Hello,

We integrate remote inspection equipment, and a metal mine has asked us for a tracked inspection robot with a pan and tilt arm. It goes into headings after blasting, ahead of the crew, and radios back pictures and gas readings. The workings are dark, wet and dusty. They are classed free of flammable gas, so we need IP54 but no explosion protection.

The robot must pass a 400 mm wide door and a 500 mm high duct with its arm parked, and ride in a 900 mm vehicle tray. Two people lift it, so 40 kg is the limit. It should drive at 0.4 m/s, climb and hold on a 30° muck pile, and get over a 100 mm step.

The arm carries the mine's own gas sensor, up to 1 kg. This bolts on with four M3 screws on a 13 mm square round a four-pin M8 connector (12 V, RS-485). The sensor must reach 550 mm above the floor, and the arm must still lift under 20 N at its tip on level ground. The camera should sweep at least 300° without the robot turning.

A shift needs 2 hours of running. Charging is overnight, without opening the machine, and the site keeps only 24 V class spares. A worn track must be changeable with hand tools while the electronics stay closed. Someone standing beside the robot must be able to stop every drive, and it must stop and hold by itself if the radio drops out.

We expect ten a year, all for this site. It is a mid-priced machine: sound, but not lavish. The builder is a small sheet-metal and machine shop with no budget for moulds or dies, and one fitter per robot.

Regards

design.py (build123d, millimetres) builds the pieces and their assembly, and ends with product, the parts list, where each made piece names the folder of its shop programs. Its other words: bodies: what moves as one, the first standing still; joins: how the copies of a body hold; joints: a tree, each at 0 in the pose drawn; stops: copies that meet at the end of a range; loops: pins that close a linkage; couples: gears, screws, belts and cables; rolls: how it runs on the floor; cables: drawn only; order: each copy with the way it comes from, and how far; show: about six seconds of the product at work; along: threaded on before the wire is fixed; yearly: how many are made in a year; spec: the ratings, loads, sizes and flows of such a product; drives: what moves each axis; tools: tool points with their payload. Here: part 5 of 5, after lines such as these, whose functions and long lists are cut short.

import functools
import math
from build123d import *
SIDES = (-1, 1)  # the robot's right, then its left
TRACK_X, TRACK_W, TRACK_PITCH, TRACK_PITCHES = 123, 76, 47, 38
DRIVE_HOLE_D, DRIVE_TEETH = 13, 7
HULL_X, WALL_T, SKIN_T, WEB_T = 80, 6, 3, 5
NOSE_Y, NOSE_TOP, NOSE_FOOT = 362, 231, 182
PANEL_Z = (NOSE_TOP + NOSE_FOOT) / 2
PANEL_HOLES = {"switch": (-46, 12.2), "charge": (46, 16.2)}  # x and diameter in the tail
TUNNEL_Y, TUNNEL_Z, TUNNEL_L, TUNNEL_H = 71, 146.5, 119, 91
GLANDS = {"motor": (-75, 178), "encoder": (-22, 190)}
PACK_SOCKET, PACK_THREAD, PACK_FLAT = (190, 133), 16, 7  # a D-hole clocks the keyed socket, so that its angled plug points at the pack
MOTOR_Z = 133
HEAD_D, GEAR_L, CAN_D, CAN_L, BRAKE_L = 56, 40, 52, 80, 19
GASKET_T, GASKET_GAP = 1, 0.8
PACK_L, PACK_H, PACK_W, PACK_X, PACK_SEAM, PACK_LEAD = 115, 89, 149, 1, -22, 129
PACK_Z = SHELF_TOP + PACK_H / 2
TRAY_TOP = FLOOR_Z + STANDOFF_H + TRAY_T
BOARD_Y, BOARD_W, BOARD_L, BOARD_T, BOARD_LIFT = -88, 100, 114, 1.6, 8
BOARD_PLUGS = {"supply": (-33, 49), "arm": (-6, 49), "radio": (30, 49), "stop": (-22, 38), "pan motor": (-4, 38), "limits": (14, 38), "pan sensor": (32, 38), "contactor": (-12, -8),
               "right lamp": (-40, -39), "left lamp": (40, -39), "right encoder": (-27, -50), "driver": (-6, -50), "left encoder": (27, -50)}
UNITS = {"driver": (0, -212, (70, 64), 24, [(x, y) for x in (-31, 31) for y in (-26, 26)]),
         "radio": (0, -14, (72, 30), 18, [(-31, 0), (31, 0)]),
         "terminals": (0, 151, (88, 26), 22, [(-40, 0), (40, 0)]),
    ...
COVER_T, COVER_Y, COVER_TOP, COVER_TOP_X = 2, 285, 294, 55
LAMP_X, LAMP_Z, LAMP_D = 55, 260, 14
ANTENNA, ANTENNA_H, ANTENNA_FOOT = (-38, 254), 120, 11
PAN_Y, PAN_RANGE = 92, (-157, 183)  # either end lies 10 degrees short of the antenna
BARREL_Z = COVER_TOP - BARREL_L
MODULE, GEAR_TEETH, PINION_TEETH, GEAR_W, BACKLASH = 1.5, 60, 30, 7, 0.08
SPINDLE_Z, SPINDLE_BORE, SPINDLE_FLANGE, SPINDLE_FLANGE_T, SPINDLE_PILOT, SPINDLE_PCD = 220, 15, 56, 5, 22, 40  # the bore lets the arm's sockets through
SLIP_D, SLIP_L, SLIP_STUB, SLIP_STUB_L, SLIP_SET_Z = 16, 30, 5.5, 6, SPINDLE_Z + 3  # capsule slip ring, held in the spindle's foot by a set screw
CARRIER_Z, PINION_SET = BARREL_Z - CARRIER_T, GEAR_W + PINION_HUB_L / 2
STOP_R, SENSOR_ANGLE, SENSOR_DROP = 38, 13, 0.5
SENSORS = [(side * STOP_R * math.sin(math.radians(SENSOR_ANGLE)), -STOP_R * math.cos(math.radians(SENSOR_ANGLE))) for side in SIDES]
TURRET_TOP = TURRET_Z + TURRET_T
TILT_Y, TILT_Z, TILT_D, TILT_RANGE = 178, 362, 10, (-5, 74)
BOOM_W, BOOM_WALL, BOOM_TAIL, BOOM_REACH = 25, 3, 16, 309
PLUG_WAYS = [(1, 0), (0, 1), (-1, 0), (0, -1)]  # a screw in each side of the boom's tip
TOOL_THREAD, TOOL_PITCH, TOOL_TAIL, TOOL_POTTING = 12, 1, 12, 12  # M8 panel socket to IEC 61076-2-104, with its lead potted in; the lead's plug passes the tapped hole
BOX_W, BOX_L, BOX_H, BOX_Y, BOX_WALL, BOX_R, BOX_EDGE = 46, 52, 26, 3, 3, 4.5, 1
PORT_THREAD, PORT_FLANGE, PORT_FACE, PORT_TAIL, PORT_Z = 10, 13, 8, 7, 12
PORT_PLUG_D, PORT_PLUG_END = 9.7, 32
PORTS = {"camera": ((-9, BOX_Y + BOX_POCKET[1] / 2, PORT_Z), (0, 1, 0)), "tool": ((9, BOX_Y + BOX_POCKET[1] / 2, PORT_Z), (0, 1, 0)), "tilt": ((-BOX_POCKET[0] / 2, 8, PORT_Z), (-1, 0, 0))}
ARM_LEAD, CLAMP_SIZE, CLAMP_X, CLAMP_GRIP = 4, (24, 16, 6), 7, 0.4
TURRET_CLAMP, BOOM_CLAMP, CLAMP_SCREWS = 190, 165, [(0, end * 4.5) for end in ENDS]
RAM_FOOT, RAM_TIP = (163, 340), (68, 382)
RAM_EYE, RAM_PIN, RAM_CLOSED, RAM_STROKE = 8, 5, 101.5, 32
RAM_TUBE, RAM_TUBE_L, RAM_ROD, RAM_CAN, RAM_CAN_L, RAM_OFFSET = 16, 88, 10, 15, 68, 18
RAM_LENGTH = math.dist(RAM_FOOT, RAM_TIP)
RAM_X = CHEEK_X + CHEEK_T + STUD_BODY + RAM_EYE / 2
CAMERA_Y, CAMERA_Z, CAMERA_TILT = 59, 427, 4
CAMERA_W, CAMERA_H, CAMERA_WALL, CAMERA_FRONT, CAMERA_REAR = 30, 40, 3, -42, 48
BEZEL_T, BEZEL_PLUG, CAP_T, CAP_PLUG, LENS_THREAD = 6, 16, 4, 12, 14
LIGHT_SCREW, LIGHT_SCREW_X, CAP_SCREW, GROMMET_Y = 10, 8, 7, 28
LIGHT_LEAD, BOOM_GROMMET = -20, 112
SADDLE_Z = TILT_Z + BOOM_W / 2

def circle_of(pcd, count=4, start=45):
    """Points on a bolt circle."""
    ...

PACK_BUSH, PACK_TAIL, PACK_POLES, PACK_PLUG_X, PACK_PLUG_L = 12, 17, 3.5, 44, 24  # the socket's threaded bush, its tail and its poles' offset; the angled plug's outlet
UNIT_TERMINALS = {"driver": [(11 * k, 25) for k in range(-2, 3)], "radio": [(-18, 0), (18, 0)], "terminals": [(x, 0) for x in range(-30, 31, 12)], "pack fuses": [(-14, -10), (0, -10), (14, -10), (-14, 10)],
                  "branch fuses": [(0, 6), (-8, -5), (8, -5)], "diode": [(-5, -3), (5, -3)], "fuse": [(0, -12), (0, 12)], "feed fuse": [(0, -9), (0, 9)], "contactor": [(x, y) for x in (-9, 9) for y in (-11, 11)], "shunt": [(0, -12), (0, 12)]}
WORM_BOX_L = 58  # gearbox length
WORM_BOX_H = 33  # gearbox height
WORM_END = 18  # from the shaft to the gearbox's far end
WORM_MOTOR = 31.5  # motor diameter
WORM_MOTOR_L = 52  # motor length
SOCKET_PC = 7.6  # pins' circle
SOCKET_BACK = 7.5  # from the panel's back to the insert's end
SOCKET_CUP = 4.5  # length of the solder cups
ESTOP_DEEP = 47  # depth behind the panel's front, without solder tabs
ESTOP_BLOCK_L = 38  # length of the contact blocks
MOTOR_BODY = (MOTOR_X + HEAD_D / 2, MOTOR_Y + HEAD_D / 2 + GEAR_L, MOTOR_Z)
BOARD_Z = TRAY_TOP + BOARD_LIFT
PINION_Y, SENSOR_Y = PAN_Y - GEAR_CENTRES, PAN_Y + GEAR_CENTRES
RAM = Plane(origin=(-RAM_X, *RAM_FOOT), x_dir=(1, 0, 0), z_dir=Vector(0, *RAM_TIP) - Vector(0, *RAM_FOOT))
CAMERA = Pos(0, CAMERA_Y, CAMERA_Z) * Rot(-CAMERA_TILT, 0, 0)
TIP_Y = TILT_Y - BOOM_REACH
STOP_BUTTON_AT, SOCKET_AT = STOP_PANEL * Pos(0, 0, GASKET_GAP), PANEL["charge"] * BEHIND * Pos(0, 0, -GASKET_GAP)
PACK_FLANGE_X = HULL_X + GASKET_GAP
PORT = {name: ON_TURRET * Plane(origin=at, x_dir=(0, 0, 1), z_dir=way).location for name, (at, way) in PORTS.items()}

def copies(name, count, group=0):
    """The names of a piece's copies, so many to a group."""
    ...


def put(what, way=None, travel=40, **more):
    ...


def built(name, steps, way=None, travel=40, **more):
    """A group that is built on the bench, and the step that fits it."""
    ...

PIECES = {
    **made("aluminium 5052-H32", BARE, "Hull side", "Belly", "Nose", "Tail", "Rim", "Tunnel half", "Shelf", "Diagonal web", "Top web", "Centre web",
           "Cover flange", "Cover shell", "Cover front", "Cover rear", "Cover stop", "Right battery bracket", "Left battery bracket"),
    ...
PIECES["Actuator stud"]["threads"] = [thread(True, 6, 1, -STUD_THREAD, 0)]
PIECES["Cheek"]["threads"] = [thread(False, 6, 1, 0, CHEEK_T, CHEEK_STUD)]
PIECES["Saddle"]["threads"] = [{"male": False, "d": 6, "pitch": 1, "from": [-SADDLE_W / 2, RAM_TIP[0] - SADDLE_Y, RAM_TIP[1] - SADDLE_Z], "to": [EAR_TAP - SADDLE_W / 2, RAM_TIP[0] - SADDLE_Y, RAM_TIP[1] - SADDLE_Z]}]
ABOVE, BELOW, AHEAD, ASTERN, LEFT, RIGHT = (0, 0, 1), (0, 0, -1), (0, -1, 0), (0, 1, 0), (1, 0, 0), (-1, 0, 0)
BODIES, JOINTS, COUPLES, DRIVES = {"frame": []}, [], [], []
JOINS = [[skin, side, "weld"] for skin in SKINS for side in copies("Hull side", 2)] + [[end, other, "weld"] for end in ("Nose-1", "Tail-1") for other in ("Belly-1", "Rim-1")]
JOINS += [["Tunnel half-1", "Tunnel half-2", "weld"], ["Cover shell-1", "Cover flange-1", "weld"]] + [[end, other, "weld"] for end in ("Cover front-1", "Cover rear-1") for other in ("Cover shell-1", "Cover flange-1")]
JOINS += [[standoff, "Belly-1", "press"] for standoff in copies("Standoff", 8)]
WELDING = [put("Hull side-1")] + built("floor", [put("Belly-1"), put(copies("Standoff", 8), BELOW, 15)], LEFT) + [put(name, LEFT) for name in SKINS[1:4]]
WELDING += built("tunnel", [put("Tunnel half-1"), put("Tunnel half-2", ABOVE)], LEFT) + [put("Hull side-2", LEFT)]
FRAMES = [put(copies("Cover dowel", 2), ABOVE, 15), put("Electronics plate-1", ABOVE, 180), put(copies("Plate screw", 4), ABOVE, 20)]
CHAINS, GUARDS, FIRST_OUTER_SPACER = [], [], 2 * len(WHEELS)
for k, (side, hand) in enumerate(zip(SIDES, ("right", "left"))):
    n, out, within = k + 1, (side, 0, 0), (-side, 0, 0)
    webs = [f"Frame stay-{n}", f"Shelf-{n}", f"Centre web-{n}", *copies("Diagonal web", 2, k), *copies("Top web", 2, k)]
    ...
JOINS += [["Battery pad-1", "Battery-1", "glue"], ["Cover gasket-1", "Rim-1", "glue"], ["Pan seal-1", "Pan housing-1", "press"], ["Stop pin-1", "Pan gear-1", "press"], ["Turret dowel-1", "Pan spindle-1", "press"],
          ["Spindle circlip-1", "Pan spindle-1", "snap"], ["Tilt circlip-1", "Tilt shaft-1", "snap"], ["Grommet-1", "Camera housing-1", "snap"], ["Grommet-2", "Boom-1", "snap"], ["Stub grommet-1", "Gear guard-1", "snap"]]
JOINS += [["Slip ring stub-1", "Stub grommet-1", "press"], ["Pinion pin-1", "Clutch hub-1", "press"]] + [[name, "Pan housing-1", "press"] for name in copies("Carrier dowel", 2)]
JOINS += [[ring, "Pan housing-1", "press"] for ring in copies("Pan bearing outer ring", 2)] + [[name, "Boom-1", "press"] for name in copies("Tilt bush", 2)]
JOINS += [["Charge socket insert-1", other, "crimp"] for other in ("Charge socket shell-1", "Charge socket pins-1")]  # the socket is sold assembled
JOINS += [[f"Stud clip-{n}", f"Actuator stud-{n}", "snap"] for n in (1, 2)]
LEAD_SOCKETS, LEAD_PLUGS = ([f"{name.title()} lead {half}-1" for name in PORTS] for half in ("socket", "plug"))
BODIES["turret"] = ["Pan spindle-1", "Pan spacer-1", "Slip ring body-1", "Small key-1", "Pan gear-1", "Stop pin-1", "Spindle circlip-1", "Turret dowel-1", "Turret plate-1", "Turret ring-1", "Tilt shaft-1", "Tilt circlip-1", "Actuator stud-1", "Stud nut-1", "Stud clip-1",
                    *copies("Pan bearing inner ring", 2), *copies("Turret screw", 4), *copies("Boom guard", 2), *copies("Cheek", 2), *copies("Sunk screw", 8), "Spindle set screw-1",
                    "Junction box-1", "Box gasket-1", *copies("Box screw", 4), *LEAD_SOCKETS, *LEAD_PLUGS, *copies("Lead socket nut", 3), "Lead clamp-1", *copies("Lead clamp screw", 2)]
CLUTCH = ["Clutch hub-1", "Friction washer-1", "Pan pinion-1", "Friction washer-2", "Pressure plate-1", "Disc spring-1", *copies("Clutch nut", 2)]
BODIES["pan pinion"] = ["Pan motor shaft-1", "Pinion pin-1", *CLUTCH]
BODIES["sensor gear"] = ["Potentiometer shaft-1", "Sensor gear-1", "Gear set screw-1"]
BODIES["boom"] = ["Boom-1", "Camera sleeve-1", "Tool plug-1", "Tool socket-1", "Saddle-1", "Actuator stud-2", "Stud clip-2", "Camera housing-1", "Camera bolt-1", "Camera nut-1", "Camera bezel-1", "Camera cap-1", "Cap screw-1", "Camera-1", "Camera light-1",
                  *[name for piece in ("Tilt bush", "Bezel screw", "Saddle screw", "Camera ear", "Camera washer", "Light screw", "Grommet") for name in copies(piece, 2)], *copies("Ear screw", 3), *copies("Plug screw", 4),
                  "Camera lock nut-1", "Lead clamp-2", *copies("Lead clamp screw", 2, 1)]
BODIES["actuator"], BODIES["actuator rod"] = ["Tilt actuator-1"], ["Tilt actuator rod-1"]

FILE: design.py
JOINTS += [{"name": "pan", "type": "hinge", "on": "frame", "moves": "turret", "at": [0, PAN_Y, COVER_TOP], "axis": ABOVE, "range": list(PAN_RANGE)},
           {"name": "pan motor", "type": "hinge", "on": "frame", "moves": "pan pinion", "at": [0, PINION_Y, BARREL_Z], "axis": ABOVE},
           {"name": "pan sensor", "type": "hinge", "on": "frame", "moves": "sensor gear", "at": [0, SENSOR_Y, BARREL_Z], "axis": ABOVE},
           {"name": "tilt", "type": "hinge", "on": "turret", "moves": "boom", "at": [0, TILT_Y, TILT_Z], "axis": RIGHT, "range": list(TILT_RANGE)},
           {"name": "actuator swing", "type": "hinge", "on": "turret", "moves": "actuator", "at": [-RAM_X, *RAM_FOOT], "axis": RIGHT},
           {"name": "actuator stroke", "type": "slide", "on": "actuator", "moves": "actuator rod", "at": list(RAM.offset(RAM_TUBE_L).origin), "axis": list(RAM.z_dir), "range": [RAM_CLOSED - RAM_LENGTH, RAM_CLOSED + RAM_STROKE - RAM_LENGTH]}]
COUPLES += [{"follows": joint, "drive": "pan", "ratio": -GEAR_TEETH / PINION_TEETH, "between": [gear, "Pan gear-1"]} for joint, gear in (("pan motor", "Pan pinion-1"), ("pan sensor", "Sensor gear-1"))]
# Pan and tilt have no brake: the worm and the lead screw lock themselves, and the pan's clutch holds 6.2 N m. The tilt's torque is that of 300 N with the boom level, and falls to 4.3 N m at 74 degrees
DRIVES += [{"joint": "pan", "by": ["Pan gearbox-1", "Pan motor shaft-1"], "rated": 4, "peak": 6, "speed": 30, "brake": True},
           {"joint": "tilt", "by": ["Tilt actuator-1", "Tilt actuator rod-1"], "rated": 7.8, "peak": 7.8, "speed": 15, "brake": True}]

BEHIND_PANEL = [[0, -110, 0], [0, 0, 70]]
ELECTRICS = [put("Main switch-1", path=BEHIND_PANEL), put("Main switch boot-1", ASTERN, 15), put("Socket gasket-1", path=BEHIND_PANEL),
             put(["Charge socket shell-1", "Charge socket insert-1", "Charge socket pins-1"], path=BEHIND_PANEL), put("Charge socket nut-1", ASTERN, 15), put("Socket cap-1", ASTERN, 10)]
ELECTRICS += [put(["Track driver-1", "Radio-1"], ABOVE, 180), put(copies("Unit screw", 6), ABOVE, 30), put(copies("Board spacer", 4), ABOVE, 15), put("Control board-1", ABOVE, 180), put(copies("Board screw", 4), ABOVE, 20)]
ELECTRICS += built("switchgear", [put("Power plate-1"), put(["Terminal block-1", "Fuse block-1", "Branch fuse block-1", "Charge diode-1", "Main fuse-1", "Feed fuse-1", "Contactor-1", "Shunt regulator-1"], ABOVE),
                                  put(copies("Unit screw", 22)[6:], ABOVE, 45)], ABOVE, 180)
ELECTRICS += [put(copies("Plate screw", 4, 1), ABOVE, 20)]

pan_bearings = [[f"Pan bearing outer ring-{n}", f"Pan bearing inner ring-{n}"] for n in (1, 2)]
camera_below = Vector(0, 0, -1).rotate(Axis.X, -CAMERA_TILT)
camera_ahead = Vector(0, -1, 0).rotate(Axis.X, -CAMERA_TILT)
COVER = [put("Cover flange-1"), put("Cover shell-1", ABOVE), put("Cover front-1", AHEAD), put("Cover rear-1", ASTERN),
         put(copies("Lamp gasket", 2), AHEAD, 10), put(copies("Lamp", 2), AHEAD, 25), put(copies("Lamp nut", 2), ASTERN, 20),
         put("Antenna gasket-1", ABOVE, 10), put(["Antenna base-1", "Antenna whip-1"], ABOVE, 15), put("Antenna nut-1", BELOW, 60), put("Pan gasket-1", ABOVE, 10),
         put("Button gasket-1", ASTERN, 10), put(["Stop button body-1", "Stop button head-1"], ASTERN, 20), put("Stop button nut-1", AHEAD, 20), put("Stop button contacts-1", AHEAD, 20)]
SPINDLE = built("spindle", [put("Pan spindle-1"), put("Turret dowel-1", ABOVE, 15)], ABOVE, 100)
COVER += built("pan bearing", [put("Pan housing-1"), put(copies("Carrier dowel", 2), BELOW, 15), put(pan_bearings[0], BELOW, 15), put("Pan spacer-1", ABOVE, 55), put(pan_bearings[1], ABOVE, 25), put("Pan seal-1", ABOVE, 15), *SPINDLE], ABOVE, 90)
COVER += [put("Deck doubler-1", BELOW, 80), *[put([f"Base seal ring-{n}", f"Base seal lip-{n}"], ABOVE, 10) for n in range(1, 5)], put(copies("Base screw", 4), ABOVE, 30), put(copies("Base nut", 4), BELOW, 60)]
COVER += built("pan drive", [put("Pan carrier-1"), put(["Pan gearbox-1", "Pan motor-1", "Pan motor tags-1", "Pan motor shaft-1"], ABOVE, 20), put(copies("Pan motor screw", 4) + ["Stop screw-1"], BELOW, 12), put("Stop nut-1", ABOVE, 10),
                             *built("clutch", [put(CLUTCH[0]), *[put(name, BELOW, 20) for name in CLUTCH[1:]]], BELOW, 20),
                             put(["Potentiometer-1", "Potentiometer shaft-1"], ABOVE, 30), put("Potentiometer nut-1", BELOW, 25), put("Sensor gear-1", BELOW, 20), put(["Pinion pin-1", "Gear set screw-1"], LEFT, 25),
                             put(copies("Limit switch", 2), ABOVE, 10)], BELOW, 70)
COVER += [put(copies("Carrier screw", 4), BELOW, 25), put("Small key-1", path=[[4.2, 0, 0], [0, 0, -30]])] + built("pan wheel", [put("Pan gear-1"), put("Stop pin-1", ABOVE, 15)], BELOW, 30) + [put("Spindle circlip-1", BELOW, 20)]
# The slip ring comes as a made-up harness: its three sockets go up the spindle one after another, and its plug goes through the guard's window.
# The stub's grommet is on that lead from the bench; it follows the plug through the window, and is snapped in once the guard is on.
COVER += [put(["Slip ring body-1", "Slip ring stub-1"], BELOW, 35), put("Spindle set screw-1", LEFT, 15)]
COVER += [put("Gear guard-1", BELOW, 35), put(copies("Gear guard screw", 4), BELOW, 15), put("Stub grommet-1", BELOW, 10)]
COVER += built("turret frame", [put("Turret plate-1"), put(copies("Boom guard", 2) + copies("Cheek", 2), ABOVE, 10), put(copies("Sunk screw", 8), BELOW, 20), put("Actuator stud-1", RIGHT, 20),
                                put("Stud nut-1", path=[[10, 0, 0], [0, 0, 60]]), put("Turret ring-1", BELOW, 10)], ABOVE, 15)
COVER += [put(copies("Turret screw", 4), ABOVE, 15), put("Box gasket-1", ABOVE, 40)]
JUNCTION = [put("Junction box-1")]
for socket, nut, (_, way) in zip(LEAD_SOCKETS, copies("Lead socket nut", 3), PORTS.values()):
    JUNCTION += [put(socket, path=[list(Vector(way) * -(PORT_FACE + 1)), [0, 0, -BOX_H]]), put(nut, way, 15)]
COVER += built("junction", JUNCTION, ABOVE) + [put(copies("Box screw", 4), ABOVE, 15)]
CAMERA_FACE = built("camera face", [put("Camera bezel-1"), put("Camera-1", camera_ahead, 40), put("Camera lock nut-1", -camera_ahead, 20)], camera_ahead, 35)
# The camera's and the tool's plugs pass their bare holes; each grommet is then stretched over its plug and snapped in.
CAMERA_HEAD = [put("Camera housing-1"), put("Camera sleeve-1", camera_ahead, 55), *CAMERA_FACE, put("Grommet-1", camera_below, 10), put("Camera cap-1", -camera_ahead, 20),
               put("Camera light-1", camera_below, 10), put(copies("Light screw", 2) + ["Cap screw-1"], camera_below, 20), put("Bezel screw-1", RIGHT, 15), put("Bezel screw-2", LEFT, 15)]
COVER += built("camera boom", [put("Boom-1"), put("Tilt bush-1", RIGHT, 10), put("Tilt bush-2", LEFT, 10), put("Tool plug-1", AHEAD, 25), put("Tool socket-1", AHEAD, 20), put("Grommet-2", ABOVE, 10),
                               *[put(screw, (x, 0, z), 15) for screw, (x, z) in zip(copies("Plug screw", 4), PLUG_WAYS)],
                               put("Saddle-1", ABOVE, 10), put(copies("Saddle screw", 2), BELOW), put("Camera ear-1", RIGHT, 10), put(["Ear screw-1", "Actuator stud-2"], RIGHT, 20),
                               put("Camera ear-2", LEFT, 10), put(["Ear screw-2", "Ear screw-3"], LEFT, 20), *built("camera head", CAMERA_HEAD, ABOVE, 50), put(copies("Camera washer", 2), ABOVE, 30),
                               put("Camera bolt-1", RIGHT, 60), put("Camera nut-1", LEFT, 15)], ABOVE, 50)
COVER += [put("Tilt shaft-1", LEFT, 55), put("Tilt circlip-1", RIGHT, 10), put(["Tilt actuator-1", "Tilt actuator rod-1"], RIGHT, 20), put(copies("Stud clip", 2), BELOW, 6)]
COVER += [put(name, way, 70) for name, (_, way) in zip(LEAD_PLUGS, PORTS.values())]
COVER += [put("Lead clamp-1", ASTERN, 25), put("Lead clamp-2", ABOVE, 10), put(copies("Lead clamp screw", 4), ABOVE, 15)]
CLOSING = [put("Cover gasket-1", ABOVE, 10), put(copies("Cover stop", 8) + copies("Edge stop", 8), ABOVE, 10)] + built("cover", COVER, ABOVE, 60)
CLOSING += [put([f"Cover seal ring-{n}", f"Cover seal lip-{n}"], ABOVE, 10) for n in range(1, 9)] + [put(copies("Cover screw", 8) + copies("Edge screw", 8), ABOVE, 15)]
ORDER = WELDING + FRAMES + CHAINS + ELECTRICS + GUARDS + CLOSING

BEND = 3.3  # a cable's bend radius in diameters


def run(body, d, *corners):
    """Points and headings along straight runs that are joined by bends."""
    corners = [Vector(*corner) for corner in corners]
    ways = [(b - a).normalized() for a, b in zip(corners, corners[1:])]
    points = [(corners[0], ways[0])]
    for corner, before, after in zip(corners[1:], ways, ways[1:]):
        half, radius = math.radians(before.get_angle(after)) / 2, BEND * d
        apex = corner + (after - before).normalized() * radius * (1 / math.cos(half) - 1)
        setback = max(radius * math.tan(half), d)
        points += [(corner - before * setback, before), *[(apex, (before + after).normalized())] * (half > 0.4), (corner + after * setback, after)]
    points += [(corners[-1], ways[-1])]
    return [[body, [round(v, 2) for v in at], [round(v, 3) for v in way]] for at, way in points]


def lead(d, colour, *corners):
    return {"d": d, "finish": colour + " rubber", "through": run("frame", d, *corners)}


def terminal(name, k):
    (x, y), (u, v) = UNITS[name][:2], UNIT_TERMINALS[name][k]
    return x + u, y + v, TRAY_TOP + UNITS[name][3] + 3


def plug(name, aside=0):
    x, y = BOARD_PLUGS[name]
    return x + aside, BOARD_Y + y, BOARD_Z + BOARD_T


def rising(point, z):
    """A lead leaves its terminal upward, as far as z."""
    return point, (*point[:2], z)


def landing(point, z):
    return rising(point, z)[::-1]


def from_button(side):
    """A wire leaves one of the stop button's terminals forward, and drops through the hatch."""
    terminal, bend = ((STOP_BUTTON_AT * Pos(0, side * (ESTOP_BLOCK_L - 10) / 2, -ESTOP_DEEP - ahead)).position for ahead in (0, 14))
    return terminal, bend, (bend.X, bend.Y, MID_LANE)


def on_camera(y, z):
    return (CAMERA * Pos(0, y, z)).position


# Rails
#   25.6 V, 30 A: each pack > plug and socket > its 20 A fuse > the fuse block's stud > 30 A fuse > main switch > contactor > track driver; 2.5 mm2 to the stud, then 6 mm2. All returns meet on the terminal block
#   The shunt regulator lies across the track driver and takes what the motors give back when the packs are full or the contactor opens: 31 V, under the converters' 36 V; a 30 degree descent gives 69 W at most
#   The rail's two thin branches leave it at the branch fuse block, which is fed by 6 mm2: 5 A for the shunt regulator's 1 mm2, and 1 A for the precharge wire's 0.2 mm2 and its 2 A plug
#   25.6 V, 4 A: main switch > 7.5 A feed fuse > 1 mm2 wire > the board's 4 A fuse > arm bridges, brakes, contactor coil and the three converters
#   24 V, 0.6 A converter on the board, which holds 24 V from 18 to 36 V: camera, its light, lamps, radio and limit switches (0.42 A in all)
#   12 V, 1 A converter on the board: the tool alone, through a 0.5 A resettable fuse
#   5 V, 1 A converter on the board: controller, encoders and potentiometers (0.15 A in all)
#   Charging, 7 A: socket > charge diode > 10 A fuse > the fuse block's stud, so the socket's pins are dead. With both packs unplugged, all of the hull is dead
# Loads and inputs
#   track motors, 6 A each: the track driver's two channels, each limited to 12 A (20 N m at the wheel), by a 2 x 1.5 mm2 lead each
#   the track driver by a four-core lead, which also brings back both currents; the controller stops a motor that stands at its limit for a second
#   their brakes, 0.25 A each, and encoders: MOSFET Q2 and two inputs each, by a six-core lead each
#   pan motor, 0.6 A: bridge U3, which limits it to that, by two wires; its potentiometer and both limit switches by three-core leads
#   the arm's 13 cores pass the pan axis through the slip ring, and end in the junction box's three sockets:
#     tilt actuator, 0.5 A, with potentiometer and end switches: bridge U4, which limits it to that (300 N), by a five-core lead
#     camera and its light: 24 V and MOSFET Q3 by a four-core lead along the boom; video goes on to the radio
#     tool socket: 12 V, 0.4 A and an RS-485 pair, which goes on to the radio, by a four-core lead through the boom
#   lamps: MOSFET Q3 by two-core leads; radio: 24 V, serial link, RS-485 and video by an eight-core lead, antenna by coax
#   stop button: fed from the board; its return feeds the contactor's coil (MOSFET Q1), the driver's precharge, the brakes and both bridges, so it cuts every drive
# Only sockets with the same job are alike, so no plug fits another voltage
# The hull's leads are tied into a loom that keeps to the middle beside the chain guards. Those of the cover are tied to the pan carrier's holes and are 250 longer, so that it can be laid aside and unplugged. Ties, the board's plugs and slack aren't drawn
LOW_LANE, MID_LANE, HIGH_LANE = (TUNNEL_Z + TUNNEL_H / 2 + SKIN_T + lift for lift in (3, 10, 17))  # between the battery tunnel and the gears' guard
SWITCH_BACK, SWITCH_X = NOSE_Y - SKIN_T - 26, PANEL_HOLES["switch"][0]
CHARGE_X, CHARGE_BACK = PANEL_HOLES["charge"][0], NOSE_Y - SKIN_T - GASKET_GAP - SOCKET_BACK - SOCKET_CUP
TAGS_Y, TAGS_Z = PINION_Y + WORM_END - WORM_BOX_L - WORM_MOTOR_L - 8, BARREL_Z + WORM_BOX_H / 2


def link(d, colour, start, end, z):
    """A wire from one upward terminal to another, across at z."""
    return lead(d, colour, *rising(start, z), *landing(end, z))


def from_charger(side, z):
    """A wire leaves one of the charge socket's pins forward, and falls to z over the power plate."""
    x = CHARGE_X + side * SOCKET_PC / 2
    return (x, CHARGE_BACK, PANEL_Z), (x, 300, PANEL_Z), (x, 225, z)


CABLES = [
    link(4, "red", terminal("pack fuses", 3), terminal("fuse", 0), 128),
    lead(4, "red", *rising(terminal("fuse", 1), 175), (SWITCH_X - 7, 295, PANEL_Z + 4), (SWITCH_X - 7, SWITCH_BACK, PANEL_Z + 4)),
    lead(4, "red", *rising(terminal("contactor", 1), 165), (SWITCH_X + 7, 300, PANEL_Z + 4), (SWITCH_X + 7, SWITCH_BACK, PANEL_Z + 4)),
    lead(4, "red", *rising(terminal("contactor", 0), LOW_LANE), (67, 170, LOW_LANE), (67, -70, LOW_LANE), (11, -135, LOW_LANE), *landing(terminal("driver", 3), LOW_LANE)),
    lead(4, "black", *rising(terminal("terminals", 3), LOW_LANE), (61, 130, LOW_LANE), (61, -65, LOW_LANE), (0, -135, LOW_LANE), *landing(terminal("driver", 2), LOW_LANE)),
    link(4, "red", terminal("contactor", 0), terminal("branch fuses", 0), 142),
    link(2.5, "red", terminal("branch fuses", 2), terminal("shunt", 0), 128),
    lead(2.5, "black", *rising(terminal("shunt", 1), 152), (33, 215, 152), *landing(terminal("terminals", 4), 152)),
    lead(4, "red", *rising(terminal("feed fuse", 1), 145), (SWITCH_X + 7, 305, PANEL_Z - 5), (SWITCH_X + 7, SWITCH_BACK, PANEL_Z - 5)),
    lead(2, "red", *rising(terminal("feed fuse", 0), LOW_LANE), (-35, 150, LOW_LANE), *landing(plug("supply", -2), LOW_LANE)),
    lead(2, "black", *rising(terminal("terminals", 1), LOW_LANE), (-31, 130, LOW_LANE), *landing(plug("supply", 2), LOW_LANE)),
    lead(2.5, "red", *from_charger(1, 160), *landing(terminal("diode", 1), 160)),
    lead(2.5, "red", *rising(terminal("diode", 0), 122), (36, 168, 122), *landing(terminal("pack fuses", 2), 122)),
    lead(2.5, "black", *from_charger(-1, 170), (0, 200, 170), *landing(terminal("terminals", 2), 170)),
    *[lead(2, "yellow", *from_button(side), (-22 + side * 4, 180, MID_LANE), *landing(plug("stop", side * 4), MID_LANE)) for side in SIDES],
    *[lead(2, colour, *rising(terminal("contactor", pole), HIGH_LANE), (aside - 12, 150, HIGH_LANE), *landing(plug("contactor", aside), HIGH_LANE)) for pole, aside, colour in ((3, 0, "blue"), (2, 2, "yellow"))],
    lead(2, "orange", *rising(terminal("branch fuses", 1), MID_LANE), (-14, 140, MID_LANE), *landing(plug("contactor", -2), MID_LANE)),
    link(3, "grey", plug("driver"), terminal("driver", 1), 126),
    link(4, "grey", plug("radio"), terminal("radio", 1), 130),
    link(4.5, "black", (0, PAN_Y, SPINDLE_Z - SLIP_STUB_L), plug("arm"), LOW_LANE),
    lead(3, "black", (*ANTENNA, COVER_TOP + GASKET_GAP - 9), (*ANTENNA, HIGH_LANE), (-56, 200, HIGH_LANE), (-56, 0, HIGH_LANE), (-44, -14, 150), *landing(terminal("radio", 0), 135)),
    lead(2.5, "grey", (0, SENSOR_Y + 15, BARREL_Z + 10), (0, 202, BARREL_Z + 10), (0, 202, MID_LANE), (32, 170, MID_LANE), *landing(plug("pan sensor"), MID_LANE)),
]
for k, (side, hand) in enumerate(zip(SIDES, ("right", "left"))):
    (motor_y, motor_z), (encoder_y, encoder_z), (pack_y, pack_z) = *GLANDS.values(), PACK_SOCKET
    pack_x, box_y, box_z = side * (PACK_X + PACK_LEAD), MOTOR_BODY[1] + CAN_L + 1.5, MOTOR_Z + CAN_D / 2 + 10
    limit, tag_x = (SENSORS[k][0], PAN_Y + SENSORS[k][1], CARRIER_Z - SENSOR_DROP + 25), side * 0.33 * WORM_MOTOR
    pack_end, plug_end = (pack_x, TUNNEL_Y + PACK_L / 2 + 5, PACK_Z), (side * (PACK_FLANGE_X + PACK_PLUG_X), pack_y - PACK_PLUG_L, pack_z)
    CABLES += [
        lead(6, "black", pack_end, Vector(pack_end) + (0, 7.5, 0), Vector(plug_end) - (0, 7.5, 0), plug_end),
        *[lead(3, colour, (side * (PACK_FLANGE_X - PACK_TAIL), pack_y + pole, pack_z), (side * (52 - pole / 2), pack_y + pole, pack_z), *landing(end, pack_z))
          for colour, pole, end in (("red", PACK_POLES, terminal("pack fuses", k)), ("black", -PACK_POLES, terminal("terminals", 5 * k)))],
        lead(6, "black", (side * 122, box_y, box_z - 5), (side * 122, motor_y, motor_z), (side * 22, motor_y, motor_z), *landing(terminal("driver", 4 * k), motor_z)),
        lead(4, "grey", *rising((side * MOTOR_BODY[0], encoder_y, box_z), encoder_z), (side * 57, encoder_y, encoder_z), (side * 57, -90, 140), *landing(plug(f"{hand} encoder"), 140)),
        lead(3, "black", (side * LAMP_X, 18 - GASKET_GAP - COVER_Y, LAMP_Z), (side * LAMP_X, -200, LAMP_Z), *landing(plug(f"{hand} lamp"), LAMP_Z)),
        lead(2.5, "grey", *rising(limit, 275.5), (side * 30, limit[1], 275.5), (side * 30, -62, 275.5), (side * 30, -62, 170), *landing(plug("limits", side * 1.25), 140)),
        lead(2, ("red", "black")[k], (tag_x, TAGS_Y, TAGS_Z), (tag_x, -88, TAGS_Z), (side * 3, -88, 170), *landing(plug("pan motor", side * 1.25), 130)),
    ]


def on_port(name, z):
    return (PORT[name] * Pos(0, 0, z)).position


def round_tilt_axis(name, side, *corners):
    """A lead runs from its plug through the turret's clamp, in a free loop behind the boom's tail, and on through the boom's clamp."""
    x, low, high = side * CLAMP_X, TURRET_TOP + ARM_LEAD / 2, SADDLE_Z + ARM_LEAD / 2
    return (run("turret", ARM_LEAD, on_port(name, PORT_PLUG_END), on_port(name, PORT_PLUG_END + 8), (x, TURRET_CLAMP - 14, low), (x, TURRET_CLAMP + 12, low))
            + run("boom", ARM_LEAD, (x, TILT_Y + BOOM_TAIL, high), (x, BOOM_CLAMP - 15, high), *corners))


# The slip ring's wires run up the spindle to the sockets. The 80 of slack that lets the box be lifted lies coiled in it and isn't drawn
CABLES += [{"d": 2.5, "finish": "grey rubber", "through": run("turret", 2.5, *rising((x, PAN_Y + y, SPINDLE_Z + SLIP_L), TURRET_TOP + PORT_Z), on_port(name, -PORT_TAIL))}
           for name, (x, y) in zip(("tool", "camera", "tilt"), circle_of(6, 3, 30))]
camera_lead = round_tilt_axis("camera", -1, (-CLAMP_X, 110, 383), on_camera(GROMMET_Y, -30), on_camera(GROMMET_Y, 6.5), on_camera(-5, 6.5), on_camera(-14, 4.5))
tool_lead = round_tilt_axis("tool", 1, (0, 133, 391), (0, BOOM_GROMMET, 391), (0, BOOM_GROMMET, TILT_Z - 6), (0, -60, TILT_Z - 6), (0, -85, TILT_Z), (0, TIP_Y + TOOL_TAIL + TOOL_POTTING, TILT_Z))
actuator_lead = run("turret", 3.5, on_port("tilt", PORT_PLUG_END), on_port("tilt", PORT_PLUG_END + 6)) + run("actuator", 3.5, *[RAM.from_local_coords((x, -17, 11)) for x in (-25, -8.5)])
CABLES += [{"d": d, "finish": "black rubber", "through": points} for d, points in ((ARM_LEAD, camera_lead), (3.5, actuator_lead), (ARM_LEAD, tool_lead))]
CABLES += [{"d": 2, "finish": "black rubber", "through": run("boom", 2, on_camera(LIGHT_LEAD, -CAMERA_H / 2), on_camera(LIGHT_LEAD, -LENS_THREAD / 2))}]

product = {
    "name": "Tracked mine inspection robot with a pan and tilt arm",
    "yearly": 10,
    "pieces": PIECES,
    "bodies": BODIES,
    "joins": JOINS,
    "joints": JOINTS,
    "stops": [{"joint": "tilt", "at": TILT_RANGE[0], "between": ["Boom-1", "Junction box-1"]}],
    "loops": [{"between": ["actuator rod", "boom"], "at": [-RAM_X, *RAM_TIP], "axis": RIGHT}],
    "couples": COUPLES,
    "drives": DRIVES,
    "tools": [{"on": "Tool plug-1", "at": [0, TIP_Y, TILT_Z], "payload_kg": 1}],
    "rolls": {"along": AHEAD, "wheels": []},
    "cables": CABLES,
    "order": ORDER,
    "show": [{"move": {"right track": 540, "left track": 540, "roll": 1.5 * DRIVE_TEETH * TRACK_PITCH}, "seconds": 1.5}, {"move": {"tilt": 55}, "seconds": 1.2}, {"move": {"pan": 110}, "seconds": 1.2},
             {"move": {"pan": -70, "tilt": 20}, "seconds": 1.5}, {"move": {"pan": 0, "tilt": 0}, "seconds": 1}],
    "spec": {"grams": 38000, "volts": 25.6, "ip": 54, "run_hours": 2,  # the mass and the ratings are estimates
             "loads": [{"on": "Tool plug-1", "newtons": 20, "way": BELOW, "at": [0, TIP_Y, TILT_Z]}, {"joint": "right track", "newton_metres": 20}, {"joint": "pan", "newton_metres": 6}]},
}
